**Kick-off: field rover for maize rows**

Our university's crop group needs a small four-wheeled rover that drives itself between rows of young maize, maps them and detects objects. We build two a year in our own workshop. Students run and repair them with hand tools, and they move or add sensors between trials.

**Size**
- Rows stand 700 mm apart at the narrowest. Driving straight, the rover is at most 480 mm wide; while manoeuvring, at most 600 mm.
- Height is at most 500 mm.
- It turns round on the headland within a 750 mm circle, without tearing up the soil.
- It weighs 15 kg without payload, so that one person can lift it.

**Driving**
- It carries 4 kg of payload, anywhere along its top.
- It reaches at least 0.9 m/s, and climbs 15° on loose soil with the payload.
- All four wheels stay on the ground with one of them 100 mm above or below the plane of the others.

**Power**
- The system runs at 24 V. One pack lasts an hour at a total draw of 250 W.
- One person changes the pack in the field within five minutes.

**Sensors and computer (given)**
- A laser scanner, 60 mm wide and 89 mm high, sees the stems between 90 and 150 mm above the ground.
- A lidar, 56 mm square, looks all round over the machine.
- There are two cameras, an inertial sensor and two work lamps.
- The computer measures 113 x 104 x 69 mm and has four holes for M4 screws at 125 x 102 mm.

**Safety**
- A person walking alongside can stop it within 0.3 m on level ground.
- After a stop it stays put on a 10° slope. Nothing restarts when the stop is released (ISO 13850).

**Environment**
- It works in dry weather at 5 to 35 °C, in dust and among leaves wet with dew.

The designer's answer:

**What the row and the ruts ask for**

My first tally of wheels, drives, battery and frame comes to about 17 kg, already above the 15 kg asked for. I therefore size everything for 21 kg with payload: 206 N, or 52 N a wheel. On loose soil I assume a rolling resistance of 0.3. On 15° the rover then needs 60 + 53 = 113 N. With 170 mm tyres that is 113 x 0.085 / 4 = 2.4 N m at each wheel. For knocks I take three times the static load, and 0.6 of that sideways.

**Turning without ploughing the headland**

Skid steering is the simplest layout. With a wheelbase of 320 and a track of 370 mm, each tyre has to be dragged sideways at a friction of about 0.8. That takes 0.8 x 52 x 160 / 185 = 36 N at each tread, or 3.1 N m at each hub, just to turn on the level, and it scrapes the soil the memo wants left alone. Mecanum wheels would turn freely, but their small rollers clog in earth. I steer all four wheels, on lugged tyres.

Each wheel turns 90° either way about an axis 2 mm inside the middle of its tread. At 41° all axles point at the middle and the rover spins on the spot. Turned the other way to 48°, the wheels themselves point at the middle, and it can't roll in any direction. I use that as the parking pose.

Turning a standing wheel takes about 0.8 x 52 N x 20 mm = 0.8 N m. A bus servo of 1.4 N m rated and 4.1 stall, geared 16:20 by a toothed belt, gives 1.65 and 4.9 N m after losses. Put straight on the steering axis, the servo would carry the wheel's knocks and block the cable's way. So it hangs beside the axis, and its pulley runs in its own housing with a bearing on each side of the belt. The servo gives only torque.

The steering spindle is hollow 7075 and stands in two angular-contact bearings, back to back in one milled block. A side force of 0.6 x 155 = 93 N at the ground gives 93 x 0.218 = 20 N m there. Plain ball bearings in the same height have only 9 mm between their middles; the load lines of this pair spread over more than 20 mm, which more than halves the bearing forces. A 6 mm pin in an arc groove stops the knuckle just past 90° and protects the cable.

**Keeping four wheels down**

A rigid chassis lifts a wheel at the first rut. Four sprung wheels would follow the ground, but the body would sway under the sensors. I join the two wheels of each side by a rocker, and couple the rockers so that the body takes their mean pitch. One wheel raised by 100 mm tilts its rocker by asin(100 / 320) = 18° against the other, 9° against the body. The rockers swing 14° each way before a pad on the spine meets a rubber buffer under the deck.

A cross-beam with links could couple them, but it would sweep through the space for battery and electronics. Four mitre gears of module 2 do it inside a 66 mm aluminium carrier on the hull floor. Payload at the very end of the frame pitches the body with 4 x 9.81 x 0.275 = 10.8 N m, half of it on each side gear. Two idlers share that, so each mesh carries about 160 N at its mean radius of 17 mm. At the tooth root that is 160 / (9 x 1.7 x 0.32) = 33 MPa, and even unhardened C45 bears 300.

Each rocker hangs on a 15 mm half shaft of 7075. At three times the static load the outer bearing sees 3 x 103 N x 70 mm = 22 N m from the weight, and a side force of 0.6 x 309 = 185 N at the ground adds 185 x 0.241 = 45 N m. Together that is 200 MPa in the shaft, well below the 500 or so at which 7075 yields. The sharp shoulder beside the bearing raises it locally, so the fatigue life there has still to be worked out. The axle tubes seat on the carrier, which alone sets the gear mesh; a shim fills what the bent hull wall leaves under each flange.

**A motor inside the wheel**

A motor beside the wheel would use up width or ground clearance, so it goes into the hub. The outrunner that fits gives 0.69 N m at 8 W of copper loss. Driving directly at 3.2 N m it would lose (3.2 / 0.69)² x 8 = 170 W in a closed drum. A 5:1 planetary stage at 93 % gives the 3.2 N m rated and 6 peak. At 112 rpm the rover does 1.0 m/s.

The drum is rim, outer cover and gear housing in one turned piece. An O-ring and a shaft seal close the other side. The motor cable leaves through the hollow axle, rises in the knuckle and goes up through the spindle. Its 10 mm plug passes the 11 mm bores on the way, so motors are made up on the bench. Cables cross into the hull beside the pivot, where the two grommets still overlap by 7 mm at full swing.

**A top that students can rearrange**

A welded frame would fix every sensor for good. Sawn 20 x 20 mm slotted profile lets them slide, so the frame is 330 x 550 mm of that, with a smaller frame in front. The scanner hangs there upside down, its hood 96 to 142 mm above the ground. It stands 13 mm out in front of the bar, so its plate goes 3 mm further and meets a wall or a post first. The lidar stands on 25 mm posts and looks over stop button and lamps.

At two a year nothing may need tooling. Hull, deck and covers are laser-cut 5052, bent where needed. Blocks, spines and knuckles are milled 6061, with pockets where the load allows. The electronics box is printed in ASA, with a foam gasket and no vents. Nine cables rise into it from the hull, which is open to dust. Through a bare 34 mm hole the dust would follow them, so a foam disc closes it, with a hole for each cable and a slit from there to the rim.

The stop button has two contacts, each with its own relay. Nothing restarts until the reset button is pressed. When the relays drop, the motors brake into a resistor, and the steering keeps its supply for two seconds to reach the parking pose.

**Building and repairing it**

The gear carrier goes into the hull first, then the axle tubes, and the idler plugs close the mesh. The rockers follow with their blocks, then the servo plates. Complete wheel modules are pushed up from below and held by one threaded cap each. Frame, box and sensors follow, the foam disc going round the cables before the lid closes, and the battery goes in last. To change the pack, one takes off two scanner plugs and four M3 screws, slides the front plate out sideways, unscrews a rubber stop by hand and draws the pack out between the uprights.

**Against the memo**

The model that follows still lacks the changes asked for below; radio stop, brakes and diode hold up its release.

- Width: met, 431 mm straight and about 540 with the wheels turning.
- Height: met, 454 mm.
- Turning circle: met, 682 mm over the corners of the front frame. Steered wheels roll round it; how little soil they disturb is to be tested.
- Mass: missed, about 17 kg. Steering accounts for much of the excess, and I would keep it for the sake of the soil. The miss stays open until the crop group answers: does it accept the weight, with the brakes on top?
- Payload: met in the pitching gears as worked above. At a corner of the frame it loads the wheel there with 77 N instead of 52, so steering takes 0.8 x 77 x 0.020 = 1.2 of 1.65 N m. The 1.21 mm deck under it is to be tested.
- Speed: met, 1.0 m/s.
- Slope: torque met with the payload in the middle, 2.4 of 3.2 N m; grip on loose soil to be tested. With the payload at the lower end, the upper wheels keep an estimated 14 N each. At a grip of 0.8 the lower ones then need (113 - 2 x 11) / 2 x 0.085 = 3.9 N m, over the rated 3.2 but under the peak of 6. How long the motors bear that has to be worked out.
- One wheel off by 100 mm: met, 9° of 14°.
- One hour at 250 W: 24 V x 12 Ah = 288 Wh, or 1.15 h with a new pack; to be tested with an aged one at 5 °C.
- Pack change in five minutes: to be tested.
- Scanner and lidar heights: met, though the lidar's dome starts only 2 mm above the lamps.
- Other devices: met, the computer sits on M4 screws at 125 x 102 mm, and both cameras, the inertial sensor and both lamps have their places.
- Stop within 0.3 m: missed for a person walking alongside. From the press it takes an estimated 0.1 m, to be tested. But the button is only 427 mm above the ground and there is no remote stop, so one has to bend down to it while walking, and only (0.3 - 0.1) / 1.0 = 0.2 s are left for that. A hand-held radio stop must open both relays too, also when its signal is lost, and its delay must stay under the same 0.2 s. Which one does so, and where its receiver sits and joins the stop circuit, has to be worked out.
- Staying put on 10°: missed until parked, to be tested from then on. There is no holding brake, so the rover creeps at an estimated 0.2 m/s until the wheels have turned. If the pack drops out while it rolls downhill, its motors keep the relays fed and it coasts on until someone presses the stop, and then has no supply to park with: missed in that case too. Two diagonally opposite hubs need brakes that springs close when the relays drop, each of at least 0.6 N m at the rotor, twice the 206 x sin 10° x 0.085 / (2 x 5) = 0.3 N m that only just holds; room for them, and for their two wires in motor cable and plug, has to be worked out. A diode must keep the motors from feeding the relay coils, so that these drop with the pack; where the energy of a descent then goes has to be worked out.
- No restart on release: met by the reset circuit; the full ISO 13850 assessment is still to be made.
- Dust and dew: the hubs are sealed, and so is the box; that, and the heat inside them at 35 °C, is to be tested. The hull is open at its front window, at its rear vents and for 22 mm above both end plates, so dust reaches the wheel drivers. The signal board lies bare on the deck: missed there. It needs a closed housing before the heat is tested; how its five cables enter that has to be worked out. Whether the wheel drivers in the hull, the computer and the USB hub stand dust and dew as they are must still be checked.

Other weak spots: the knuckle feet hang 64 mm above the ground, the scanner has no guard against anything lower than its plate, which is 185 mm up, and a servo comes out only after its bonded housing has been warmed and drawn off. The feet are to be tried on rough ground, and the scanner needs a guard outside its view. Repair with hand tools is missed at the servo: its bearing seats need a joint that opens cold, which has to be worked out. The motor cable's life in torsion is to be tested.

design.py (build123d, millimetres) builds the pieces and their assembly, and ends with product, the parts list, where each made piece names the folder of its shop programs. Its other words: bodies: what moves as one, the first standing still; joins: how the copies of a body hold; joints: a tree, each at 0 in the pose drawn; stops: copies that meet at the end of a range; couples: gears, screws, belts and cables; cables: drawn only; order: each copy with the way it comes from, and how far; show: about six seconds of the product at work; carries: the load of its use; yearly: how many are made in a year; spec: the ratings, loads, sizes and flows of such a product; drives: what moves each axis; tools: tool points with their payload. Part 1 of 4:

FILE: design.py
"""Four-wheel-steered rocker rover for maize rows. The front is -y; right and left are +x and -x."""
import math
from collections import defaultdict

from build123d import *


# ---- Axes
WHEELBASE = 320
STEER_X = 183  # steering axes, from the middle
PIVOT_Z = 241  # rocker pivots
ROCK_SWING = 14  # each way, until the spine meets a buffer
PARK_ANGLE = 48  # parked, every wheel points at the middle of the robot
STEER_SWING = 90  # each way from straight ahead
TYRE_D, TYRE_W, TYRE_X = 170, 58, 2  # TYRE_X: middle of the tread, outboard of the steering axis
AXLE_Z = TYRE_D / 2

# ---- Sheet, threads and holes
SHEET, PLATE, STRAP_T, THIN = 1.21, 2.28, 3.04, 0.91  # stock gauges; every inside bend radius is one thickness
PITCH = {2: 0.4, 2.5: 0.45, 3: 0.5, 4: 0.7, 5: 0.8, 8: 1.25}
CORE = {2: 1.6, 2.5: 2.05, 3: 2.5, 4: 3.3, 5: 4.2, 8: 6.8}
CLEAR = {2: 2.2, 2.5: 2.9, 3: 3.4, 4: 4.5, 5: 5.5}
COUNTERBORE = {4: 8, 5: 9}
SINK = 5.5  # depth of the counterbores
LEAD = 0.5  # lead-in of bores and shaft ends
DOWEL_D = 4
FIT = 0.02  # bearing seats and the holes that hold a dowel are so much under size; the holes that a dowel locates, so much over
END_FLOAT = 0.2  # of each pair of deep-groove bearings, so that no screw can draw them together
CLINCH_HOLE, SMALL_CLINCH_HOLE = 5.4, 4.2  # self-clinching nuts M4 and M3
GROMMET_HOLE, ROCKER_GROMMET_HOLE, SMALL_GROMMET_HOLE = 40, 16, 25
BEARINGS = {"6002": (15, 32, 9), "6903": (17, 30, 7), "6900": (10, 22, 6), "6801": (12, 21, 5), "6704": (20, 27, 4), "686": (6, 13, 5), "7904": (20, 37, 9)}  # all sealed on both sides
FOAM_T, FOAM_GAP = 5, 3.6  # soft closed-cell EPDM, and what it is squeezed to

# ---- Frame, of profile 20 x 20 with slot 6
PROFILE, SLOT_W, SLOT_LIP, SLOT_ROOM, SLOT_DEEP, PROFILE_R, PROFILE_WEB = 20, 6.2, 1.5, 12, 6.1, 1.5, 1.5
FRAME_BORE, FRAME_WASHER_T = 10.5, 1  # the frame's screws bear on the core, under the slot
FRAME_W, FRAME_L, FRAME_TOP = 330, 550, 320
RAIL_X, CROSS_Y, DECK_TOP = (FRAME_W - PROFILE) / 2, (FRAME_L - PROFILE) / 2, FRAME_TOP - PROFILE
CROSS_L = FRAME_W - 2 * PROFILE
FRONT_W, FRONT_LOW, FRONT_HIGH, UPRIGHT_L = 260, 188, 348, 184  # underside of the lower bar, top of the upper one
UPRIGHT_X, UPRIGHT_Y, FRONT_Y = (FRONT_W - PROFILE) / 2, -CROSS_Y - PROFILE, -CROSS_Y - 2 * PROFILE
UPRIGHT_HOLE = DECK_TOP + PROFILE / 2 - FRONT_LOW
BRACKET, BRACKET_W, BRACKET_T, BRACKET_RIB = 20, 18, 3, 2
BRACKET_NEAR, BRACKET_FAR = PROFILE / 2, 13  # the ends of its slots
STRAP_W, STRAP_YS = 20, (-166, -64)
STRAP_TOP = FRAME_TOP + STRAP_T

# ---- Hull and deck
HULL_W, HULL_L, HULL_Z, HULL_LIP = 230, 524, 212, 18
DECK_Z, FLOOR_Z = DECK_TOP - SHEET, HULL_Z + SHEET
HULL_H = DECK_Z - HULL_Z
LIP_X = 105
DECK_SCREWS, BOX_SCREWS = ([(s * LIP_X, y) for s in (1, -1) for y in ys] for ys in ((-245, -30), (70, 230)))  # a key reaches all of them from above, the last four inside the box
LIP_HOLES = DECK_SCREWS + BOX_SCREWS
CROSSING_Y, CROSSING_Z = 60, 239  # cables cross from rocker to hull here; the two holes overlap by 7 at the end of the swing
WINDOW_W, WINDOW_H, WINDOW_Z, WINDOW_HOLES = 182, 37, 245.5, (194, 42)
END_TOP, END_FOLD, END_EAR_H = 277, 11.5, 54  # the front plate clears the hull before it meets the uprights, and slides out sideways
END_NUT_IN, END_NUT_PITCH = 7, 34
VENTS, VENT_L, VENT_W, VENT_PITCH, VENT_X = 4, 36, 5, 10, -82
DECK_RAIL_HOLES = [(s * RAIL_X, y) for s in (1, -1) for y in (-235, 0, 235)]
DECK_CROSS_HOLES = [(x, s * CROSS_Y) for s in (1, -1) for x in (-70, 70)]
DECK_GROMMET, DECK_INSET = (-25, -12), 4
DRAIN_D, DECK_DRAINS, HULL_DRAINS = 8, (274, 494), (204, 480)  # in the corners of both; the deck's lie outside the hull
BATTERY, BATTERY_Y = (180, 80, 60), -198
BATTERY_STRAP_W, BATTERY_FOOT, BATTERY_STOP_D, BATTERY_STOP_H, BATTERY_STOP_STUD = 30, 19, 15, 15, 6
BATTERY_SCREW_X = BATTERY[0] / 2 + 12
DRIVER, DRIVER_AT, DRIVER_HOLES = (84, 90, 26), [(46, 190), (-46, 190)], (72, 78)

# ---- Differential
MODULE, GEAR_TEETH, GEAR_FACE, BACKLASH = 2, 20, 9, 0.12
GEAR_TOE, GEAR_HUB_D, SIDE_GEAR_BACK, IDLER_BACK = 16, 28, 36, 29  # along the axis, from the apex
CARRIER, CARRIER_BORE, CARRIER_FEET, LOCK_AT = 66, 44, 52, 28.5  # a screw at LOCK_AT locks each tube and plug in its bore
CARRIER_H = 2 * (PIVOT_Z - FLOOR_Z)
SPIGOT_R, SPIGOT_IN = CARRIER_BORE / 2 - 0.025, 24
TUBE_FLANGE_D, TUBE_FLANGE_T, TUBE_BORE, TUBE_WAIST = 70, 3.5, 28, 32
TUBE_SHOULDER_D, TUBE_FLOAT, TUBE_PCD = 46, 1.5, 61  # the shoulder seats on the carrier and sets the mesh; the holes in wall and flange are so much too large
SHIM_T = 0.46  # its gauge is picked to fill what the bent wall leaves under the flange
TUBE_FLANGE_AT = HULL_W / 2 + SHIM_T
TUBE_END = TUBE_FLANGE_AT + TUBE_FLANGE_T
TUBE_HOLES = [(TUBE_PCD / 2 * math.cos(math.radians(a)), TUBE_PCD / 2 * math.sin(math.radians(a))) for a in (30, 150, 210, 330)]
KEY_W, KEY_L, KEY_DEEP, KEY_HUB_DEEP, KEY_AT = 5, 16, 3, 2.3, 26  # DIN 6885
SHAFT_FLANGE_D, SHAFT_FLANGE_T, SHAFT_SCREWS = 42, 6, 21  # the four screws stand on this square
BUSH = (10, 16, 16, 22, 3)  # bore, outside, length, flange, flange thickness
PLUG_FACE, PLUG_END, PLUG_RIM_D, PLUG_BOSS_D = IDLER_BACK + BUSH[4] + 0.05, 49, 50, 20
SHOULDER_L, SHOULDER_SEAT = 20, 3.7  # the shoulder screw stands so deep in the plug, which keeps the bending off its neck

# ---- Rocker; its plates have their origin on the line of the steering axes
ROCKER_L, ROCKER_OUT, ROCKER_Z = 380, 209, 209
SPINE_X, SPINE_T, SPINE_TOP, SPINE_HUMP_R, SPINE_FILLET = 128, 16, 248, 22, 10
SPINE_RIM, SPINE_WEB, SPINE_SKIN, SPINE_POCKET_R = 3, 6, 2.3, 5.5  # the web takes the twist of a wheel's side force
SPINE_POCKETS = [(24, 127, ROCKER_Z + SPINE_RIM, SPINE_WEB), (130, 186, 227, SPINE_SKIN)]  # from, to, lower edge, floor
CROSSING_HUMP_R, GROMMET_RECESS = 13, 20
MOTOR_CABLE_D, MOTOR_PLUG_D, MOTOR_PLUG_L = 5, 10, 44  # the plug passes nut, leg, spindle and grommet, so that motors and leads are made up beforehand
PLUG_CLIP_X, PLUG_PITCH, PLUG_CLIP_H = -26, 12, 12  # both plugs lie side by side in the middle of the rocker
BLOCK_IN, BLOCK_OUT = SPINE_X + SPINE_T - STEER_X, ROCKER_OUT - STEER_X
BLOCK_L, BLOCK_H, BOSS_D, BOSS_H = ROCKER_L - WHEELBASE, 17, 42, 20
BLOCK_SCREW_Y, BLOCK_DOWEL_Y, BLOCK_SCREW_Z = 10, 24, 9
BLOCK_LIP, BLOCK_SHOULDER_D = 2, 33
BLOCK_HOLES = [(x, y) for x in (18, -30) for y in (19, -19)]
STOP_PIN, STOP_R, STOP_W, STOP_DEEP, STOP_OVER = 6, 24.5, 7, 5, 3  # arc groove for the knuckle's stop pin
PLATE_Z = ROCKER_Z + BLOCK_H
POST_H = 20
COVER_Z = PLATE_Z + PLATE + POST_H
PLATE_EDGES, PLATE_L, EAR_W, EAR_H, EAR_HOLE_Z = (BLOCK_IN + 1, BLOCK_OUT - 2), 366, 10, 17, 11.5
EAR_X = PLATE_EDGES[1] - EAR_W / 2
PLATE_HOLES = [(x, e * WHEELBASE / 2 + y) for e in (-1, 1) for x, y in BLOCK_HOLES]
BLOCK_POSTS = [PLATE_HOLES[k] for k in (0, 4, 5, 6)]
PLATE_POSTS = [(15, -74), (11, -101), (-28, -100)]
CORNER_GAP = 0.3  # between the folded edges of a sheet piece

# ---- Steering drive: HTD 5M belt
BELT_PITCH, BELT_TEETH, BELT_W, BELT_BACK, BELT_LAND = 5, 50, 9, 1.168, 0.572
BELT_TOOTH = [(0.58, 1.942), (1.069, 1.608), (1.436, 0.969), (1.8, 0)]
SPINDLE_TEETH, SERVO_TEETH, BELT_SPAN = 20, 16, 79.94
GROOVE_R, GROOVE_DEEP, GROOVE_TIP_R = 1.7, 2.15, 0.5
SERVO_X = -12
SERVO_Y = WHEELBASE / 2 - math.sqrt(BELT_SPAN**2 - SERVO_X**2)
SERVO, SERVO_NOSE = (28.5, 46.5, 34), 11.25  # the horn stands SERVO_NOSE from one end
SERVO_HOLES = [(x, y) for x in (11, -11) for y in (12, 32)]
TENSION = 2  # length of the slots that tighten the belt
HORN_D, HORN_TOP, HORN_PCD, HORN_PILOT = 20.5, 3.7, 16, 8
PULLEY_HUB_D, PULLEY_HUB_H, PULLEY_FLANGE_D, PULLEY_FLANGE_T, TEETH_H = 25, BLOCK_LIP + 1, 36, 1, BELT_W + 0.6
PULLEY_Z, PULLEY_H = ROCKER_Z + BOSS_H - BLOCK_LIP, PULLEY_HUB_H + PULLEY_FLANGE_T + TEETH_H
PULLEY_PLAY, PULLEY_RELIEF_D = 0.1, 2  # over the spindle's flats; the corners of the bore are drilled out
SET_SCREW_L, SET_SCREW_Z = 4, 7  # sunk in a groove, it bears on the spindle's flat
BELT_Z = PULLEY_Z + PULLEY_H - BELT_W / 2  # flush with the top of the teeth
HOUSING_W, HOUSING_T, HOUSING_BORE, HOUSING_SIDE = 33, 8.5, 25.4, 8  # it carries the servo's pulley in a bearing on each side of the belt, so that the servo gives only torque
HOUSING_WINDOW, HOUSING_WINDOW_Y = (15, 16), 24.5
TOWER_W, TOWER_Y, ARM_R, ARM_T, ARM_LIP_D = 12, 22, 8.5, 6, 11  # the tower stands inside the belt's loop, and the belt goes on over the arm
SERVO_Z = PLATE_Z - HOUSING_T
SERVO_PULLEY_H = PULLEY_Z + PULLEY_H - SERVO_Z - HORN_TOP  # to the top of the teeth
SERVO_HUB_H, SERVO_NECK_D, SERVO_TEETH_H, SERVO_COLLAR_D, SERVO_COLLAR_H, SERVO_HOLLOW = 4.1, 22, 11.5, 8, 1, 14
HORN_BORE, HORN_SINK, PULLEY_WINDOW = 4, 2.3, 25  # counterbores of the horn's screws, and the plate's opening
PAN, PAN_WALL, PAN_R, PAN_SCREW_Y, PAN_BOSS_D, PAN_NOTCH = (37.5, 190, HOUSING_T + SERVO[2] + 3), 1.6, 3, 12, 7.5, 28.5
SERVO_CABLE_Y = 28

# ---- Knuckle; x runs outward along the axle
KNUCKLE_W, KNUCKLE_T, KNUCKLE_TOP, LEG_X = 42, 13, 201, -58
KNUCKLE_Z = KNUCKLE_TOP - KNUCKLE_T
LEG_H = KNUCKLE_Z - AXLE_Z
LEG_SCREW_Y, LEG_DOWEL_IN = 13, 4.5
CABLE_WAY, CABLE_WAY_DEEP = 6.5, 5
LEG_EYE_D, LEG_CLIP_AT, LEG_CLIP_H = MOTOR_PLUG_D + 1, 70, 7.5  # the slot's lower end passes the plug; a loose clip keeps the cable off the tyre
TOP_POCKET, TOP_POCKET_X, TOP_POCKET_PITCH, TOP_POCKET_DEEP = (26, 11), -30, 25, 6  # in the underside
LEG_SLOT, LEG_POCKET, LEG_POCKET_W, LEG_POCKET_DEEP = (21, 42), (14, 82), 34, 10  # heights above the axle
AXLE_FLATS, AXLE_FLATS_L, AXLE_SEAT_DEEP, AXLE_SEAT_L, AXLE_HOLE = 14, 4, 3, 28, 12.1
SPINDLE_D, SPINDLE_BORE, SPINDLE_PILOT, SPINDLE_FLANGE_D, SPINDLE_FLANGE_T = 20, 14, 20, 40, 5
SPINDLE_SCREWS, SPINDLE_L, SPINDLE_FLATS = 22, 36, 18
SPINDLE_THREAD, SPINDLE_PITCH, SPINDLE_THREAD_L = 15, 1, 8  # the cap screws into it and clamps pulley and inner rings, which preloads the pair
COLLAR_D, COLLAR_SINK, COLLAR_TOP, COLLAR_FLANGE_T = 23, 1.5, 2.8, 1.2  # the cap's head, sunk in the pulley; its flange guides the belt
COLLAR_RELIEF, COLLAR_RELIEF_D, COLLAR_BORE, COLLAR_MOUTH_R, COLLAR_PINS, COLLAR_PIN_D = 2, 13.6, MOTOR_PLUG_D + 1, 3, 30, 2.5
FLATS_Z = PULLEY_Z - 0.5 - KNUCKLE_TOP

# ---- Hub motor; sizes along the axle count from the steering axis
AXLE_END, AXLE_THREAD, AXLE_PITCH, AXLE_THREAD_L, AXLE_BORE, AXLE_BORE_L = -73, 12, 1.25, 17, 6.5, 59
AXLE_SHOULDER = LEG_X + KNUCKLE_T - AXLE_SEAT_DEEP
AXLE_COLLAR_D, AXLE_STEP_D, AXLE_SLOT, AXLE_SLOT_W, AXLE_HOLLOW, AXLE_HOLLOW_L = 19, 14.5, (-30, -12.5), 6, 6, 36
SEAL = (MOTOR_CABLE_D, AXLE_BORE + 0.4, 6)  # bore, outside and length of the cable's seal in the axle
LIP_SEAL_D, LIP_SEAL_W, CAP_LIP, CAP_LIP_D = 26, 5, 1, 24  # the shaft seal stands outside the cap's bearing
RIM_D, RIM_FLANGE_D, RIM_FLANGE_T, RIM_WAIST_D, RIM_W, DRUM_BORE = 106, 112, 1.2, 97, 46, 94
RIM_IN, RIM_OUT = TYRE_X - RIM_W / 2, TYRE_X + RIM_W / 2
DISC_D, DISC_STEP, DOME_OUT, OUTER_BEARING_AT, INNER_BEARING_AT = 88, 0.5, 32.5, 24.5, -37
DISC_OUT = RIM_OUT + RIM_FLANGE_T + DISC_STEP
CAP_T, CAP_SPIGOT, CAP_BORE, CAP_PCD, CAP_SCREWS = 2, 5, 89, 100, 6
ORING_D, ORING_CORD, ORING_GROOVE_D, ORING_GROOVE_W = 91, 1.5, 91.6, 2
STATOR_D, STATOR_BORE, STACK, STACK_AT, STATOR_TEETH, COIL_OVER = 80, 50, 8, -5, 24, 3
STATOR_PIN_D, STATOR_PIN_L, STATOR_PIN_OUT, STATOR_NOTCH = 3, 6, 1.5, 3.05  # a pin in a notch under a tooth times the stator to the Hall sensors
MAGNET_BORE, MAGNET_D, MAGNET_W, POLES = 81, 89, 10, 28
MAGNET_AT = STACK_AT + (STACK - MAGNET_W) / 2
GLUE_GAP = 0.05  # on the diameter of each bonded seat
HOLDER_IN, HOLDER_OUT, HOLDER_LIP_D, HOLDER_RECESS_D, HOLDER_PRESS = -11, STACK_AT + STACK, 54, 40, 0.05
HOLDER_WINDOWS, HOLDER_WINDOW_D, HOLDER_WINDOW_PCD = 8, 8, 30
BELL_D, BELL_IN, BELL_FLOOR, BELL_T, BELL_WINDOWS, BELL_WINDOW_D, BELL_WINDOW_PCD = 92, -1, 7.5, 1.5, 6, 20, 58
BELL_HUB_D, BELL_HUB_IN, BELL_HUB_OUT, BELL_LIP_D, ROTOR_BEARING_AT = 26, -4.5, 10.5, 18.5, -3.5
HUB_MODULE, SUN_TEETH, PLANET_TEETH, PLANETS = 0.7, 24, 48, 3  # the carrier stands on the axle and the ring turns the drum, 5 : 1
RING_TEETH = SUN_TEETH + 2 * PLANET_TEETH
GEARS_AT, GEARS_W, RING_D, PLANET_PIN_D, SPIDER_FLATS = 11, 6, 93, 6, 10.2
SPIDER_AT = GEARS_AT + GEARS_W + 0.5
HALL_RADII, HALL_SPAN, HALL_T, HALL_SCREW_R, HALL_SCREW_ANGLE, PHASE_R = (18.5, 44), 80, 1, 22.5, 28, 33
HALL_HOLES = [(HALL_SCREW_R * math.cos(math.radians(a)), HALL_SCREW_R * math.sin(math.radians(a))) for a in (90 - HALL_SCREW_ANGLE, 90 + HALL_SCREW_ANGLE)]
SENSOR_R, SENSOR_H = 39.2, 5.7  # the Hall latches, 3.15 high on their leads, reach in under the magnets' overhang
SENSOR_STEP, SENSOR_TIMING = 240, 15  # electrical degrees apart, and off a tooth toward its neighbour of the same phase, which times both directions alike
SENSOR_ANGLES = [90 + (k * SENSOR_STEP - SENSOR_TIMING) / (POLES / 2) for k in (-1, 0, 1)]
PHASE_PADS = [(PHASE_R * math.cos(math.radians(a)), PHASE_R * math.sin(math.radians(a))) for a in (60, 90, 120)]
LUGS, LUG_H, LUG_W, LUG_SWEEP, TYRE_WALL = 13, 9, 9, 27, 3.5

# ---- On the deck
BOX, BOX_AT, BOX_R, BOX_WALL, LID_H, BOX_LIFT = (264, 200, 85), (-12, 150), 8, 2, 13, 3
BOX_Z, BASE_H = DECK_TOP + BOX_LIFT, BOX[2] - LID_H
BOX_FEET = [(x - BOX_AT[0], y - BOX_AT[1]) for x, y in BOX_SCREWS]  # the box's own coordinates, from here on
LID_SCREWS = [(i * (BOX[0] / 2 - BOX_R), j * (BOX[1] / 2 - BOX_R)) for i in (1, -1) for j in (1, -1)]
LID_POCKET_D, LID_PLAY = 11.8, 1  # the lid's pockets and screw holes are so much wider than the box's posts and the screws, for the shrinkage of two prints
SOCKET_HOLE, GLAND_HOLE, BUTTON_HOLE, RESET_HOLE = 13.2, 12.3, 22.3, 16.2
PLUGGED, CAPPED = [(-101, 37), (-73, 37)], [(-108, 15), (-81, 15), (-54, 15)]  # x, z in the front wall
SOCKET_POLES = {"Supply socket": 5, "Status socket": 7, "Charging socket": 2, "Payload socket": 3, "Panel socket": 4}  # in that order, the last for the bus; no plug fits another's socket
FRONT_GLANDS, SIDE_GLANDS = [(47, 34), (82, 34)], [(62, 55), (35, 37)]  # x, z and y, z
ISOLATOR_AT, RESET_AT, STOP_AT = (5, 47), (-40, 47), (-90, 62)
RISER_AT, RISER_HOLE, RISER_SEAL = (-13, -65), 34, (50, 62, 4)  # the cables' way up from the hull, and the foam ring round it
RISER = (BOX_AT[0] + RISER_AT[0], BOX_AT[1] + RISER_AT[1])
SPLIT_SEAL_D, RISER_CABLES = 44, [(0, 8, 6), *[(s * x, y, d) for s in (1, -1) for x, y, d in ((4, -10, 3), (9, -5, 3), (7, 2, 5), (3, -3, 3))]]  # x, y and size of each cable that rises there
TONGUE_IN, TONGUE_T, GASKET_IN, GASKET_W, LID_BEVEL = 0.5, 1.6, 0.3, 4.2, 2  # a tongue rises inside the lid and presses into its gasket
LIDAR_AT, LIDAR_W, LIDAR_HOLES, LIDAR_LIFT = (12, 62), 56, 43, 25  # on posts, it looks over stop button and lamps
STAND_H, STAND_D, PILOT_D, PILOT_DEEP = 8, 7.5, 2.3, 8.6  # bosses for tapping screws
STOP_PAD, STOP_PAD_T = (84, 78), 4  # the lid is thicker over its gasket and where a hand strikes it
POWER_BOARD, POWER_AT, POWER_HOLES, BOARD_T = (150, 112), (-45, 15), (140, 102), 1.6
CONVERTER, CONVERTER_AT, CONVERTER_HOLES = (58, 44, 22), [(80, -50), (80, -2), (80, 46)], 67
SIGNAL_BOARD, SIGNAL_X, SIGNAL_HOLES, SIGNAL_LIFT = (80, 114), -43, 68, 5
POWER_PORTS = {"battery": (67, 22), "isolator": (33, 27), "charger": (67, 1), "right driver": (-64, 31.5), "left driver": (-64, 17.5), "steering supply": (-23, -30), "computer supply": (67, -13), "12 V supply": (67, -26),
               "stop": (-8, -13), "reset": (14, -13), "status": (-45, -30), "12 V": (-64, -20), "payload": (-64, -36), "steering 12 V": (57, -47), "servo 1": (38, -50), "servo 2": (22, -50), "servo 3": (6, -50), "servo 4": (-10, -50),
               "computer bus": (-24, -50), "right bus": (-36, -50), "left bus": (-48, -50), "payload bus": (-60, -50)}
PIN_PITCH, XT60_PITCH = 2.5, 7.2
SIGNAL_PORTS = {"12 V": (-14, 49), "status": (8, 49), "left lamp": (-31, -38), "right lamp": (18, -50), "usb": (-24, 20)}
JUMPER_ROWS, JUMPER_PITCH, JUMPER_PINS = [(-10, -18), (4, -18), (19, -26), (33, -26)], 2.54, 8  # middles of the pin headers
JUMPERS = [(0, pin) for pin in (0, 1, 3, 4, 6, 7)] + [(2, pin) for pin in (0, 2, 4, 6)]  # each from this row and pin to the next row
SIGNAL_Y, STRAP_PITCH = sum(STRAP_YS) / 2, STRAP_YS[1] - STRAP_YS[0]
COMPUTER, COMPUTER_AT, COMPUTER_HOLES, SINK_H, RIBS = (113, 104, 69), (68, -104), 125, 9, 21
HUB, HUB_AT, HUB_PITCH, HUB_ROWS = (176, 56, 25), (-30, -206), 17, (6.5, 17.5)  # its sockets are in the right end, where a hand has room
IMU, IMU_X, IMU_HOLES, IMU_BACK = (32, 36, 10), -103, 22, 6
LAMP, LAMP_DEEP, LAMP_R, LAMP_Y, LAMP_Z, LEDS, LED_PITCH = 82, 20, 11, -236, 72, 4, 17
STIRRUP_W, STIRRUP_T, STIRRUP_L, STIRRUP_PIVOT = 32, 2, 22, 18
CAMERA, CAMERA_Y, CAMERA_HOLES = (90, 25, 25), -12, 45
TRACKER, TRACKER_HOLES, TRACKER_GROMMET_X = (108, 24.5, 12.5), 50, 85
SCANNER_W, SCANNER_BASE_H, SCANNER_H, SCANNER_Y, SCANNER_HEAD_D = 60, 43, 89, -296, 41
SCANNER_HOLES, SCANNER_PLUGS = [(24, 8), (-24, 8)], [(-9, 24), (13, 24)]
SCANNER_PLATE_W, SCANNER_PLATE_HOLES, SCANNER_TONGUE, SCANNER_NOSE = 96, 80, 24, 26  # the nose reaches 3 beyond the scanner and guards it
BUFFER_D, BUFFER_H, BUFFER_X, BUFFER_PAD = 20, 10, 133.5, 23  # at the end of the swing a pad on the spine lies level under most of the buffer
SWING_SIN, SWING_COS = math.sin(math.radians(ROCK_SWING)), math.cos(math.radians(ROCK_SWING))
BUFFER_PAD_END = (DECK_Z - BUFFER_H - PIVOT_Z - (SPINE_TOP - PIVOT_Z) * SWING_COS) / SWING_SIN
BUFFER_Y = BUFFER_PAD_END * SWING_COS - (SPINE_TOP - PIVOT_Z) * SWING_SIN - BUFFER_PAD / 2
BUFFERS = [(s * BUFFER_X, e * BUFFER_Y) for s in (1, -1) for e in (-1, 1)]
BATTERY_STOPS = [(0, BATTERY_Y + e * (BATTERY[1] + BATTERY_STOP_D) / 2) for e in (-1, 1)]  # fingers unscrew the front one to draw the pack

UP, DOWN = (Align.CENTER, Align.CENTER, Align.MIN), (Align.CENTER, Align.CENTER, Align.MAX)
X, Y, Z = Vector(1, 0, 0), Vector(0, 1, 0), Vector(0, 0, 1)


# ======== Features
def grid(w, l, at=(0, 0)):
    return [(at[0] + i * w / 2, at[1] + j * l / 2) for i in (1, -1) for j in (1, -1)]


def ring_of(d, count, start=0):
    return [(d / 2 * math.cos(a), d / 2 * math.sin(a)) for a in (math.radians(start + 360 * k / count) for k in range(count))]


def broken(corners):
    """The points of an outline whose corners are (a, b) or (a, b, chamfer)."""
    points = []
    for before, corner, after in zip(corners[-1:] + corners[:-1], corners, corners[1:] + corners[:1]):
        here = Vector(*corner[:2])
        ends = [here + (Vector(*other[:2]) - here).normalized() * corner[2] for other in (before, after)] if len(corner) > 2 else [here]
        points += [(p.X, p.Y) for p in ends]
    return points


def half_section(corners):
    """The sketch of a turned piece, radius and height."""
    with BuildSketch(Plane.XZ) as section:
        Polygon(*broken(corners), align=None)
    return section.sketch


def folded_section(plane, corners, thickness):
    """The sketch of a bent sheet, from the corners of its middle line."""
    with BuildSketch(plane) as section:
        with BuildLine():
            FilletPolyline(*corners, radius=1.5 * thickness)
        trace(line_width=thickness)
    return section.sketch


class Drilled(BasePartObject):
    """A blind hole down from its place: d for a length, then the pilot drill's size to its depth and point."""

    def __init__(self, d, length, pilot, depth):
        point = pilot / 2 / math.tan(math.radians(59))
        step = [(d / 2, -length), (pilot / 2, -length)] if pilot < d else []
        outline = Wire.make_polygon([(r, 0, z) for r, z in [(0, 0), (d / 2, 0), *step, (pilot / 2, -depth), (0, -depth - point)]])
        super().__init__(Solid.revolve(Face(outline), 360, Axis.Z), mode=Mode.SUBTRACT)


class Tapped(Drilled):
    def __init__(self, size, length):
        super().__init__(size, length, CORE[size], length + 3 * PITCH[size])


class DowelHole(Drilled):
    def __init__(self, length, fit):
        super().__init__(DOWEL_D + fit, length, DOWEL_D - 0.2, length + 1)


class Cut(BasePartObject):
    """A flat-bottomed hole down from its place, with a lead-in if asked for."""

    def __init__(self, d, depth, lead=0):
        mouth = [(d / 2 + lead, 0), (d / 2, -lead)] if lead else [(d / 2, 0)]
        outline = Wire.make_polygon([(r, 0, z) for r, z in [(0, 0), *mouth, (d / 2, -depth), (0, -depth)]])
        super().__init__(Solid.revolve(Face(outline), 360, Axis.Z), mode=Mode.SUBTRACT)


def facing(at, out, x=None):
    """A place whose z axis points out of a face."""
    return Plane(origin=tuple(at), x_dir=x, z_dir=out).location


# ======== Frame
def profile_section():
    half, flank = PROFILE / 2, SLOT_ROOM / 2 + PROFILE_WEB / math.sqrt(2)
    slot = [(SLOT_W / 2, half), (SLOT_W / 2, half - SLOT_LIP), (SLOT_ROOM / 2, half - SLOT_LIP), (SLOT_ROOM / 2, flank), (SLOT_ROOM / 2 - flank + half - SLOT_DEEP, half - SLOT_DEEP)]
    with BuildSketch() as section:
        RectangleRounded(PROFILE, PROFILE, PROFILE_R)
        with PolarLocations(0, 4):
            Polygon(*[(-x, y) for x, y in slot], *slot[::-1], align=None, mode=Mode.SUBTRACT)
        Circle(CORE[5] / 2, mode=Mode.SUBTRACT)
    return section.sketch


def profile_bar(length, cross_holes=(), tapped=0):
    with BuildPart() as bar:
        extrude(profile_section(), length)
        for z in cross_holes:
            with Locations(facing((PROFILE / 2, 0, z), X)):
                Cut(CLEAR[5], PROFILE)
                Cut(FRAME_BORE, SLOT_DEEP)
        if tapped:
            with Locations(facing((0, 0, 0), -Z), (0, 0, length)):
                Cut(5, tapped)
    return bar.part


RAIL_HOLES, CROSS_THREAD = (PROFILE / 2, FRAME_L - PROFILE / 2), 13


def make_side_rail():
    return profile_bar(FRAME_L, cross_holes=RAIL_HOLES)


def make_cross_bar():
    return profile_bar(CROSS_L, tapped=CROSS_THREAD)


def make_upright():
    return profile_bar(UPRIGHT_L, cross_holes=[UPRIGHT_HOLE])


def make_front_bar():
    return profile_bar(FRONT_W)


STRAP_THREADS = [SIGNAL_X + s * SIGNAL_HOLES / 2 for s in (1, -1)]  # M3
STRAP_NUTS = [(COMPUTER_AT[0] + s * COMPUTER_HOLES / 2, 0) for s in (1, -1)]
IMU_SCREWS = [(IMU_X + s * IMU_HOLES / 2, 0) for s in (1, -1)]


def strap_blank():
    with BuildSketch() as blank:
        RectangleRounded(FRAME_W, STRAP_W, 2)
        with GridLocations(2 * RAIL_X, 0, 2, 1):
            Circle(CLEAR[5] / 2, mode=Mode.SUBTRACT)
    return blank.sketch


def strap(plain_holes):
    with BuildPart() as bar:
        extrude(strap_blank(), STRAP_T)
        for x, d in [(x, 3) for x in STRAP_THREADS] + [(x, CLINCH_HOLE) for x, _ in STRAP_NUTS] + [(x, CLEAR[3]) for x, _ in plain_holes]:
            with Locations((x, 0, STRAP_T)):
                Cut(d, STRAP_T)
    return bar.part


def make_front_strap():
    return strap(IMU_SCREWS)


def make_rear_strap():
    return strap([])


def make_scanner_plate():
    with BuildPart() as plate:
        with BuildSketch() as flat:
            Rectangle(SCANNER_PLATE_W, PROFILE)
            Rectangle(SCANNER_W - 2, SCANNER_TONGUE, align=(Align.CENTER, Align.MIN))
            Rectangle(SCANNER_W - 2, SCANNER_NOSE, align=(Align.CENTER, Align.MAX))
            fillet(flat.vertices(), 2)
            with GridLocations(SCANNER_PLATE_HOLES, 0, 2, 1):
                Circle(CLEAR[5] / 2, mode=Mode.SUBTRACT)
            with Locations(*[(x, y + SCANNER_Y - FRONT_Y) for x, y in SCANNER_HOLES]):
                Circle(CLEAR[3] / 2, mode=Mode.SUBTRACT)
        extrude(amount=STRAP_T)
    return plate.part


def make_deck():
    with BuildPart() as deck:
        with BuildSketch():
            RectangleRounded(FRAME_W - 2 * DECK_INSET, FRAME_L - 2 * DECK_INSET, 2)
            for points, d in ((DECK_RAIL_HOLES + DECK_CROSS_HOLES + BUFFERS, CLEAR[5]), (LIP_HOLES, CLEAR[4]), (grid(*DECK_DRAINS), DRAIN_D), ([DECK_GROMMET, RISER], GROMMET_HOLE)):
                with Locations(*points):
                    Circle(d / 2, mode=Mode.SUBTRACT)
        extrude(amount=SHEET)
    return deck.part


# ======== Hull
DRIVER_SCREWS = [p for at in DRIVER_AT for p in grid(*DRIVER_HOLES, at)]
BATTERY_SCREWS = [(s * BATTERY_SCREW_X, BATTERY_Y) for s in (1, -1)]
END_SCREWS = [(e * (HULL_L / 2 - END_NUT_IN), WINDOW_Z + k * END_NUT_PITCH / 2) for e in (-1, 1) for k in (1, -1)]
FLOOR_HOLES = [(grid(CARRIER_FEET, CARRIER_FEET) + BATTERY_SCREWS, CLEAR[4]), (BATTERY_STOPS, CLINCH_HOLE), (DRIVER_SCREWS, CLEAR[3]), (grid(*HULL_DRAINS), DRAIN_D)]
WALL_HOLES = [([(0, PIVOT_Z)], TUBE_SHOULDER_D + TUBE_FLOAT), ([(y, PIVOT_Z + z) for y, z in TUBE_HOLES], CLINCH_HOLE), ([(e * CROSSING_Y, CROSSING_Z) for e in (1, -1)], GROMMET_HOLE), (END_SCREWS, CLEAR[3])]


def make_hull():
    wall, low, high, lip = (HULL_W - SHEET) / 2, SHEET / 2, HULL_H - SHEET / 2, HULL_W / 2 - HULL_LIP
    with BuildPart() as hull:
        extrude(folded_section(Plane.XZ, [(-lip, high), (-wall, high), (-wall, low), (wall, low), (wall, high), (lip, high)], SHEET), HULL_L / 2, both=True)
        for points, d in FLOOR_HOLES:
            with Locations(*[(x, y, SHEET) for x, y in points]):
                Cut(d, SHEET)
        for points, d in WALL_HOLES:
            with Locations(*[facing((HULL_W / 2, y, z - HULL_Z), X) for y, z in points]):
                Cut(d, HULL_W)
        with Locations(*[(x, y, HULL_H) for x, y in LIP_HOLES]):
            Cut(CLINCH_HOLE, SHEET)
    return hull.part


END_HALF = HULL_W / 2 - SHEET  # the ears lie against the hull's walls
END_FLAT = END_HALF - 2 * SHEET
END_LOW, END_HIGH = FLOOR_Z + CORNER_GAP - WINDOW_Z, END_TOP - WINDOW_Z


def end_plate(openings):
    """A hull end with two ears and a top fold; z points into the hull."""
    ear, top, mid = END_HALF - SHEET / 2, END_HIGH - SHEET / 2, SHEET / 2
    with BuildPart() as plate:
        extrude(folded_section(Plane.YZ, [(END_LOW, mid), (top, mid), (top, END_FOLD)], SHEET), END_FLAT - 1, both=True)
        extrude(folded_section(Plane.XZ, [(-ear, END_FOLD), (-ear, mid), (ear, mid), (ear, END_FOLD)], SHEET), END_EAR_H / 2, both=True)
        with Locations(*[facing((END_HALF, k * END_NUT_PITCH / 2, END_NUT_IN), X) for k in (1, -1)]):
            Cut(SMALL_CLINCH_HOLE, 2 * END_HALF)
        extrude(openings, SHEET, mode=Mode.SUBTRACT)
    return plate.part


def front_openings():
    with BuildSketch() as openings:
        RectangleRounded(WINDOW_W, WINDOW_H, 1.5)
        with GridLocations(*WINDOW_HOLES, 2, 2):
            Circle(CLEAR[3] / 2)
    return openings.sketch


def rear_openings():
    with BuildSketch() as openings:
        with GridLocations(TRACKER_HOLES, 0, 2, 1):
            Circle(CLEAR[3] / 2)
        with Locations((TRACKER_GROMMET_X, 0)):
            Circle(SMALL_GROMMET_HOLE / 2)
        with Locations((VENT_X, 0)), GridLocations(0, VENT_PITCH, 1, VENTS):
            SlotOverall(VENT_L, VENT_W)
    return openings.sketch


def make_front_plate():
    return end_plate(front_openings())


def make_rear_plate():
    return end_plate(rear_openings())


BATTERY_STRAP_HALF, BATTERY_STRAP_H = BATTERY[0] / 2 + 0.5 + SHEET, BATTERY[2] + FOAM_GAP + SHEET


def make_battery_strap():
    leg, foot, low, high = BATTERY_STRAP_HALF - SHEET / 2, BATTERY_STRAP_HALF + BATTERY_FOOT, SHEET / 2, BATTERY_STRAP_H - SHEET / 2
    with BuildPart() as hat:
        extrude(folded_section(Plane.XZ, [(-foot, low), (-leg, low), (-leg, high), (leg, high), (leg, low), (foot, low)], SHEET), BATTERY_STRAP_W / 2, both=True)
        with Locations((BATTERY_SCREW_X, 0, SHEET), (-BATTERY_SCREW_X, 0, SHEET)):
            Cut(CLINCH_HOLE, SHEET)
    return hat.part


def make_battery_pad():
    with BuildPart() as pad:
        with BuildSketch():
            RectangleRounded(BATTERY[0] - 10, BATTERY_STRAP_W - 2, 3)
        extrude(amount=FOAM_T)
    return pad.part


# ======== Differential
CARRIER_THREAD, CARRIER_WINDOW, LOCK_SCREWS = 8.5, 45, ring_of(2 * LOCK_AT, 4)


def make_gear_carrier():
    half = CARRIER / 2
    with BuildPart() as carrier:
        Box(CARRIER, CARRIER, CARRIER_H)
        with Locations(*[facing(out * half, out) for out in (X, -X, Y, -Y)]):
            Cut(CARRIER_BORE, half, LEAD)
        with Locations(facing((0, 0, -CARRIER_H / 2), -Z)):
            Cut(CARRIER_WINDOW, CARRIER_H / 2)  # the hull's floor closes it
        with Locations(*[facing((x, y, -CARRIER_H / 2), -Z) for x, y in grid(CARRIER_FEET, CARRIER_FEET)]):
            Tapped(4, CARRIER_THREAD)
        with Locations(*[(x, y, CARRIER_H / 2) for x, y in LOCK_SCREWS]):
            Cut(CLEAR[4], CARRIER_H / 2)
    return carrier.part


def seat(bearing):
    bore, outside, width = BEARINGS[bearing]
    return bore, outside - (FIT if outside > 25 else FIT / 2), width


PIVOT_D, PIVOT_SEAT_D, PIVOT_SEAT_W = seat("6002")
TUBE_OUTSIDE = [(SPIGOT_R, SPIGOT_IN, 0.8), (SPIGOT_R, CARRIER / 2), (TUBE_SHOULDER_D / 2, CARRIER / 2), (TUBE_SHOULDER_D / 2, CARRIER / 2 + 2), (TUBE_WAIST / 2, 52), (TUBE_WAIST / 2, 102), (TUBE_SHOULDER_D / 2, 114),
                (TUBE_SHOULDER_D / 2, TUBE_FLANGE_AT), (TUBE_FLANGE_D / 2, TUBE_FLANGE_AT, LEAD), (TUBE_FLANGE_D / 2, TUBE_END, LEAD)]
TUBE_INSIDE = [(PIVOT_SEAT_D / 2, TUBE_END, LEAD), (PIVOT_SEAT_D / 2, TUBE_END - PIVOT_SEAT_W), (TUBE_BORE / 2, TUBE_END - PIVOT_SEAT_W), (TUBE_BORE / 2, SIDE_GEAR_BACK + PIVOT_SEAT_W), (PIVOT_SEAT_D / 2, SIDE_GEAR_BACK + PIVOT_SEAT_W), (PIVOT_SEAT_D / 2, SPIGOT_IN, LEAD)]


def make_axle_tube():
    with BuildPart() as tube:
        revolve(half_section(TUBE_OUTSIDE + TUBE_INSIDE), Axis.Z)
        with Locations(*[(x, y, TUBE_END) for x, y in TUBE_HOLES]):
            Cut(4 + TUBE_FLOAT, TUBE_FLANGE_T)
        with Locations(facing((0, SPIGOT_R + 1, LOCK_AT), Y)):
            Cut(4, SPIGOT_R - GEAR_HUB_D / 2)  # the tubes take the body's pitching moment from the carrier to the hull's walls
    return tube.part


def make_tube_shim():
    with BuildPart() as shim:
        with BuildSketch():
            Circle(TUBE_FLANGE_D / 2)
            Circle(TUBE_SHOULDER_D / 2 + 0.25, mode=Mode.SUBTRACT)
            with Locations(*TUBE_HOLES):
                Circle((4 + TUBE_FLOAT) / 2, mode=Mode.SUBTRACT)
        extrude(amount=SHIM_T)
    return shim.part


SHAFT_TIP, SHAFT_END, SHAFT_THREAD = GEAR_TOE - END_FLOAT, SPINE_X + 4, 11
SHAFT_OUTSIDE = [(PIVOT_D / 2, SHAFT_TIP, LEAD), (PIVOT_D / 2, 47), (PIVOT_D / 2 - 0.3, 49), (PIVOT_D / 2 - 0.3, 106), (PIVOT_D / 2, 108), (PIVOT_D / 2, TUBE_END), (10, TUBE_END), (10, SPINE_X - SHAFT_FLANGE_T),
                 (SHAFT_FLANGE_D / 2, SPINE_X - SHAFT_FLANGE_T, LEAD), (SHAFT_FLANGE_D / 2, SPINE_X, LEAD), (PIVOT_D / 2 - 0.02, SPINE_X), (PIVOT_D / 2 - 0.02, SHAFT_END, LEAD)]


def keyway():
    with BuildSketch(Plane(origin=(0, PIVOT_D / 2, KEY_AT), x_dir=Z, z_dir=Y)) as way:
        SlotOverall(KEY_L, KEY_W)
    return way.sketch


def make_half_shaft():
    with BuildPart() as shaft:
        revolve(half_section([(0, SHAFT_TIP), *SHAFT_OUTSIDE, (0, SHAFT_END)]), Axis.Z)
        extrude(keyway(), -KEY_DEEP, mode=Mode.SUBTRACT)
        with Locations(facing((0, 0, SHAFT_TIP), -Z)):
            Tapped(5, SHAFT_THREAD)
        with Locations(*[(x, y, SPINE_X) for x, y in grid(SHAFT_SCREWS, SHAFT_SCREWS)]):
            Cut(5, SHAFT_FLANGE_T)
    return shaft.part


PLUG_OUTSIDE = [(SPIGOT_R, SPIGOT_IN, 0.8), (SPIGOT_R, CARRIER / 2), (PLUG_RIM_D / 2, CARRIER / 2, LEAD), (PLUG_RIM_D / 2, CARRIER / 2 + 3, LEAD), (PLUG_BOSS_D / 2, CARRIER / 2 + 3), (PLUG_BOSS_D / 2, PLUG_END, LEAD)]
PLUG_SEAT = [(4, PLUG_FACE + SHOULDER_SEAT), ((BUSH[0] + FIT) / 2, PLUG_FACE + SHOULDER_SEAT), ((BUSH[0] + FIT) / 2, PLUG_FACE, 0.3)]
PLUG_INSIDE = [(GEAR_HUB_D / 2 + 2, PLUG_FACE), (GEAR_HUB_D / 2 + 2, SPIGOT_IN, LEAD)]


def make_idler_plug():
    with BuildPart() as plug:
        revolve(half_section([*PLUG_OUTSIDE, (4, PLUG_END), *PLUG_SEAT, *PLUG_INSIDE]), Axis.Z)  # tapped M8 for the shoulder screw
        with Locations(facing((0, SPIGOT_R + 1, LOCK_AT), Y)):
            Cut(4, SPIGOT_R - GEAR_HUB_D / 2)
    return plug.part


# ======== Rocker
SPINE_SCREWS = [(e * WHEELBASE / 2 + k * BLOCK_SCREW_Y, ROCKER_Z + BLOCK_SCREW_Z - PIVOT_Z) for e in (-1, 1) for k in (1, -1)]
SPINE_DOWELS = [(e * WHEELBASE / 2 + k * BLOCK_DOWEL_Y, ROCKER_Z + BLOCK_SCREW_Z - PIVOT_Z) for e in (-1, 1) for k in (1, -1)]
SPINE_CABLES = [(e * CROSSING_Y, CROSSING_Z - PIVOT_Z) for e in (-1, 1)]


def spine_outline():
    top, rise = SPINE_TOP - PIVOT_Z, BUFFER_PAD * SWING_SIN
    crest = BUFFER_PAD_END - BUFFER_PAD * SWING_COS
    with BuildSketch() as outline:
        with Locations((0, ROCKER_Z - PIVOT_Z)):
            Rectangle(ROCKER_L, SPINE_TOP - ROCKER_Z, align=(Align.CENTER, Align.MIN))
        Circle(SPINE_HUMP_R)
        with Locations(*SPINE_CABLES):
            Circle(CROSSING_HUMP_R)
        for e in (1, -1):
            Polygon(*[(e * y, z) for y, z in ((BUFFER_PAD_END, top), (crest, top + rise), (crest - rise, top))][::e], align=None)
        fillet([v for v in outline.vertices() if abs(v.X) < ROCKER_L / 2 - 1 and abs(v.Y - top) < 0.01], SPINE_FILLET)
    return outline.sketch


def spine_pockets(start, end, low):
    high = SPINE_TOP - SPINE_RIM
    with BuildSketch() as pockets, Locations(*[(e * (start + end) / 2, (low + high) / 2 - PIVOT_Z) for e in (1, -1)]):
        RectangleRounded(end - start, high - low, SPINE_POCKET_R)
    return pockets.sketch


def make_rocker_spine():
    """The origin is on the pivot, in the face toward the hull."""
    with BuildPart() as spine:
        extrude(spine_outline(), SPINE_T)
        for *pocket, floor in SPINE_POCKETS:
            extrude(Pos(0, 0, SPINE_T) * spine_pockets(*pocket), floor - SPINE_T, mode=Mode.SUBTRACT)
        with Locations(facing((0, 0, 0), -Z)):
            Cut(PIVOT_D, SPINE_T, LEAD)
        with Locations(*[(x, y, SPINE_T) for x, y in SPINE_CABLES]):
            Cut(GROMMET_RECESS, SPINE_T - SPINE_SKIN)
            Cut(ROCKER_GROMMET_HOLE, SPINE_T)
        with Locations(*[(x, y, SPINE_T) for x, y in grid(SHAFT_SCREWS, SHAFT_SCREWS)], *[facing((x, y, 0), -Z) for x, y in SPINE_SCREWS]):
            Cut(CLEAR[5], SPINE_T)
            Cut(COUNTERBORE[5], SINK)
        with Locations(*[(x, y, SPINE_T) for x, y in SPINE_DOWELS]):
            Cut(DOWEL_D + FIT, SPINE_T)
    return spine.part


_, STEER_SEAT_D, STEER_SEAT_W = seat("7904")
STEER_SEAT_L = 2 * STEER_SEAT_W
BLOCK_THREAD, BLOCK_TOP_THREAD, BLOCK_DOWEL_DEEP = 11.5, 7, 8.5


def stop_groove():
    with BuildSketch() as groove:
        SlotArc(CenterArc((0, 0), STOP_R, 180 - STEER_SWING - STOP_OVER, 2 * (STEER_SWING + STOP_OVER)), STOP_W)
    return groove.sketch


def block_outline():
    with BuildSketch() as outline, Locations(((BLOCK_IN + BLOCK_OUT) / 2, 0)):
        Rectangle(BLOCK_OUT - BLOCK_IN, BLOCK_L)
    return outline.sketch


def make_steering_block():
    with BuildPart() as block:
        extrude(block_outline(), BLOCK_H)
        Cylinder(BOSS_D / 2, BOSS_H, align=UP)
        with Locations(facing((0, 0, 0), -Z)):
            Cut(STEER_SEAT_D, STEER_SEAT_L, LEAD)
            Cut(BLOCK_SHOULDER_D, BOSS_H)
        extrude(stop_groove(), STOP_DEEP, dir=Z, mode=Mode.SUBTRACT)
        with Locations(*[(x, y, BLOCK_H) for x, y in BLOCK_HOLES]):
            Tapped(3, BLOCK_TOP_THREAD)
        with Locations(*[facing((BLOCK_IN, k * BLOCK_SCREW_Y, BLOCK_SCREW_Z), -X) for k in (1, -1)]):
            Tapped(5, BLOCK_THREAD)
        with Locations(*[facing((BLOCK_IN, k * BLOCK_DOWEL_Y, BLOCK_SCREW_Z), -X) for k in (1, -1)]):
            DowelHole(BLOCK_DOWEL_DEEP, -FIT)
    return block.part

LOWER_D, LOWER_RING_D, LOWER_SEAT_W = BEARINGS["6704"]
UPPER_D, UPPER_SEAT_D, UPPER_SEAT_W = seat("686")
LOWER_SEAT_D, SERVO_STUB_D = LOWER_RING_D + GLUE_GAP, UPPER_D - GLUE_GAP  # the two seats that close as the housing goes on slide, and are bonded
LOWER_SEAT_L, ARM_Z = HORN_TOP + SERVO_HUB_H, HORN_TOP + SERVO_PULLEY_H + SERVO_COLLAR_H
UPPER_SEAT_L = UPPER_SEAT_W + END_FLOAT


def housing_outline():
    side = [(TOWER_W / 2, -TOWER_Y), (HOUSING_W / 2, -HOUSING_SIDE), (HOUSING_W / 2, HOUSING_SIDE), (SERVO[0] / 2, SERVO[1] - SERVO_NOSE)]
    with BuildSketch() as outline:
        Polygon(*side, *[(-x, y) for x, y in side[::-1]], align=None)
    return outline.sketch


def housing_window():
    with BuildSketch() as window, Locations((0, HOUSING_WINDOW_Y)):
        RectangleRounded(*HOUSING_WINDOW, 3.5)
    return window.sketch


def arm_outline():
    with BuildSketch() as outline:
        with BuildLine():
            Polyline((-ARM_R, 0), (-TOWER_W / 2, -TOWER_Y), (TOWER_W / 2, -TOWER_Y), (ARM_R, 0))
            ThreePointArc((ARM_R, 0), (0, ARM_R), (-ARM_R, 0))
        make_face()
    return outline.sketch


def make_pulley_housing():
    """The origin is on the servo's axis, in its face; the belt pulls toward -y."""
    with BuildPart() as housing:
        extrude(housing_outline(), HOUSING_T)
        extrude(arm_outline(), ARM_Z + ARM_T)
        extrude(housing_window(), HOUSING_T, mode=Mode.SUBTRACT)
        with Locations(facing((0, 0, 0), -Z)):
            Cut(HOUSING_BORE, ARM_Z)
            Cut(LOWER_SEAT_D, LOWER_SEAT_L, LEAD)
        with Locations(facing((0, 0, ARM_Z), -Z)):
            Cut(UPPER_SEAT_D, UPPER_SEAT_L, 0.3)
            Cut(ARM_LIP_D, ARM_T)
        with Locations(*[(x, y, HOUSING_T) for x, y in SERVO_HOLES]):
            Cut(CLEAR[2.5], HOUSING_T)
    return housing.part


SERVO_SCREWS = [(SERVO_X + x, e * (SERVO_Y - y)) for e in (-1, 1) for x, y in SERVO_HOLES]
PAN_SCREWS = [(SERVO_X, e * PAN_SCREW_Y) for e in (-1, 1)]
EAR_OUT = ROCKER_L / 2 - THIN  # the ears lie against the ends of the cover


def servo_plate_flat():
    with BuildSketch() as flat:
        with Locations((sum(PLATE_EDGES) / 2, 0)):
            Rectangle(PLATE_EDGES[1] - PLATE_EDGES[0], PLATE_L)
        fillet(flat.vertices().group_by(Axis.X)[0], 3)
        for points, d in (([(0, e * WHEELBASE / 2) for e in (1, -1)], BOSS_D + 0.4), ([(SERVO_X, e * (SERVO_Y + TENSION / 2)) for e in (1, -1)], PULLEY_WINDOW), ([(SERVO_X, e * SERVO_CABLE_Y) for e in (1, -1)], ROCKER_GROMMET_HOLE), (PAN_SCREWS, CLEAR[3])):
            with Locations(*points):
                Circle(d / 2, mode=Mode.SUBTRACT)
        with Locations(*[(SERVO_X, e * (SERVO_Y + (TOWER_Y + TENSION) / 2)) for e in (1, -1)]):
            RectangleRounded(2 * ARM_R, TOWER_Y + TENSION, 2, mode=Mode.SUBTRACT)
        with Locations(*SERVO_SCREWS):
            SlotCenterToCenter(TENSION, CLEAR[2.5], rotation=90, mode=Mode.SUBTRACT)
    return flat.sketch


def make_servo_plate():
    mid, ear = PLATE / 2, EAR_OUT - PLATE / 2
    with BuildPart() as plate:
        extrude(servo_plate_flat(), PLATE)
        for e in (1, -1):
            extrude(folded_section(Plane.YZ.offset(EAR_X), [(e * (PLATE_L / 2 - 1), mid), (e * ear, mid), (e * ear, EAR_H)], PLATE), EAR_W / 2, both=True)
        with Locations(facing((EAR_X, EAR_OUT, EAR_HOLE_Z), Y)):
            Cut(SMALL_CLINCH_HOLE, 2 * EAR_OUT)
        for points, d in ((PLATE_HOLES, CLEAR[3]), (PLATE_POSTS, SMALL_CLINCH_HOLE)):
            with Locations(*[(x, y, PLATE) for x, y in points]):
                Cut(d, PLATE)
    return plate.part


COVER_DROP, COVER_HOLE = COVER_Z - PLATE_Z - 0.2, 3.2
COVER_FLAT = (BLOCK_OUT - 2 * THIN, ROCKER_L / 2 - 2 * THIN)  # where the folds begin
COVER_END_EDGE = BLOCK_OUT - THIN - CORNER_GAP


def make_rocker_cover():
    """The origin is on the underside of the top."""
    mid, side, end, skirt = THIN / 2, BLOCK_OUT - THIN / 2, ROCKER_L / 2 - THIN / 2, COVER_DROP - THIN
    with BuildPart() as cover:
        extrude(folded_section(Plane.XZ, [(BLOCK_IN, mid), (side, mid), (side, -COVER_DROP)], THIN), COVER_FLAT[1] - CORNER_GAP, both=True)
        extrude(folded_section(Plane.YZ.offset(BLOCK_IN), [(-end, -COVER_DROP), (-end, mid), (end, mid), (end, -COVER_DROP)], THIN), COVER_FLAT[0] - CORNER_GAP - BLOCK_IN, dir=X)
        with Locations((side, 0, -THIN)):
            Box(THIN, ROCKER_L, skirt, align=DOWN)
        with Locations(*[((BLOCK_IN + COVER_END_EDGE) / 2, e * end, -THIN) for e in (1, -1)]):
            Box(COVER_END_EDGE - BLOCK_IN, THIN, skirt, align=DOWN)
        with Locations(*[(x, y, THIN) for x, y in BLOCK_POSTS + PLATE_POSTS]):
            Cut(COVER_HOLE, THIN)
        with Locations(facing((EAR_X, ROCKER_L / 2, PLATE_Z + EAR_HOLE_Z - COVER_Z), Y)):
            Cut(CLEAR[3], ROCKER_L)
    return cover.part


def make_servo_pan():
    with BuildPart() as pan:
        with BuildSketch():
            RectangleRounded(*PAN[:2], PAN_R)
        extrude(amount=PAN[2])
        with BuildSketch(Plane.XY.offset(PAN_WALL)):
            RectangleRounded(PAN[0] - 2 * PAN_WALL, PAN[1] - 2 * PAN_WALL, PAN_R - PAN_WALL)
            with GridLocations(0, 2 * PAN_SCREW_Y, 1, 2):
                Circle(PAN_BOSS_D / 2, mode=Mode.SUBTRACT)
                Rectangle(PAN[0], PAN_WALL, mode=Mode.SUBTRACT)
        extrude(amount=PAN[2], mode=Mode.SUBTRACT)
        with Locations((0, 0, PAN[2])), GridLocations(0, 2 * PAN_SCREW_Y, 1, 2):
            Cut(PILOT_D, 10)
        with Locations((0, 0, PAN[2])), GridLocations(0, PAN[1], 1, 2):
            Box(PAN_NOTCH, 4 * PAN_WALL, HOUSING_T + 0.3, align=DOWN, mode=Mode.SUBTRACT)  # the pulley housings fill these
    return pan.part


def pitch_radius(teeth):
    return teeth * BELT_PITCH / (2 * math.pi)


def pulley_outline(teeth):
    """HTD 5M teeth, with a groove on the x axis."""
    tip = pitch_radius(teeth) - BELT_LAND
    with BuildSketch() as outline:
        Circle(tip)
        with PolarLocations(tip - GROOVE_DEEP + GROOVE_R, teeth):
            Circle(GROOVE_R, mode=Mode.SUBTRACT)
        crests = [v for v in outline.vertices() if abs(math.hypot(v.X, v.Y) - tip) < 1e-4]
        fillet(crests, GROOVE_TIP_R)
    return outline.sketch


PULLEY_BORE, PULLEY_FLATS = SPINDLE_D + PULLEY_PLAY / 2, SPINDLE_FLATS + PULLEY_PLAY
PULLEY_CORNERS = grid(math.sqrt(PULLEY_BORE**2 - PULLEY_FLATS**2), PULLEY_FLATS)


def double_d(d, flats):
    with BuildSketch() as hole:
        Circle(d / 2)
        Rectangle(2 * d, flats, mode=Mode.INTERSECT)
    return hole.sketch


def make_spindle_pulley():
    with BuildPart() as pulley:
        Cylinder(PULLEY_HUB_D / 2, PULLEY_HUB_H, align=UP)
        with Locations((0, 0, PULLEY_HUB_H)):
            Cylinder(PULLEY_FLANGE_D / 2, PULLEY_FLANGE_T, align=UP)
        extrude(Pos(0, 0, PULLEY_H) * pulley_outline(SPINDLE_TEETH), -TEETH_H)
        extrude(double_d(PULLEY_BORE, PULLEY_FLATS), PULLEY_H, mode=Mode.SUBTRACT)
        with Locations((0, 0, PULLEY_H)):
            Cut(COLLAR_D + 0.2, COLLAR_SINK)
            with Locations(*PULLEY_CORNERS):
                Cut(PULLEY_RELIEF_D, PULLEY_H)
        Cone(PULLEY_BORE / 2 + LEAD, PULLEY_FLATS / 2, (PULLEY_BORE - PULLEY_FLATS) / 2 + LEAD, align=UP, mode=Mode.SUBTRACT)  # lead-in
        with Locations(facing((0, PULLEY_FLANGE_D / 2, SET_SCREW_Z), Y)):
            Cut(3, PULLEY_FLANGE_D / 2)
    return pulley.part


HORN_SCREWS = ring_of(HORN_PCD, 4, 180 / SERVO_TEETH)  # each under a tooth
SERVO_TEETH_AT, SERVO_STUB_AT = SERVO_PULLEY_H - SERVO_TEETH_H, SERVO_PULLEY_H + SERVO_COLLAR_H
SERVO_PULLEY_FOOT = [(LOWER_D / 2, 0, 0.3), (LOWER_D / 2, SERVO_HUB_H), (SERVO_NECK_D / 2, SERVO_HUB_H), (SERVO_NECK_D / 2, SERVO_TEETH_AT)]
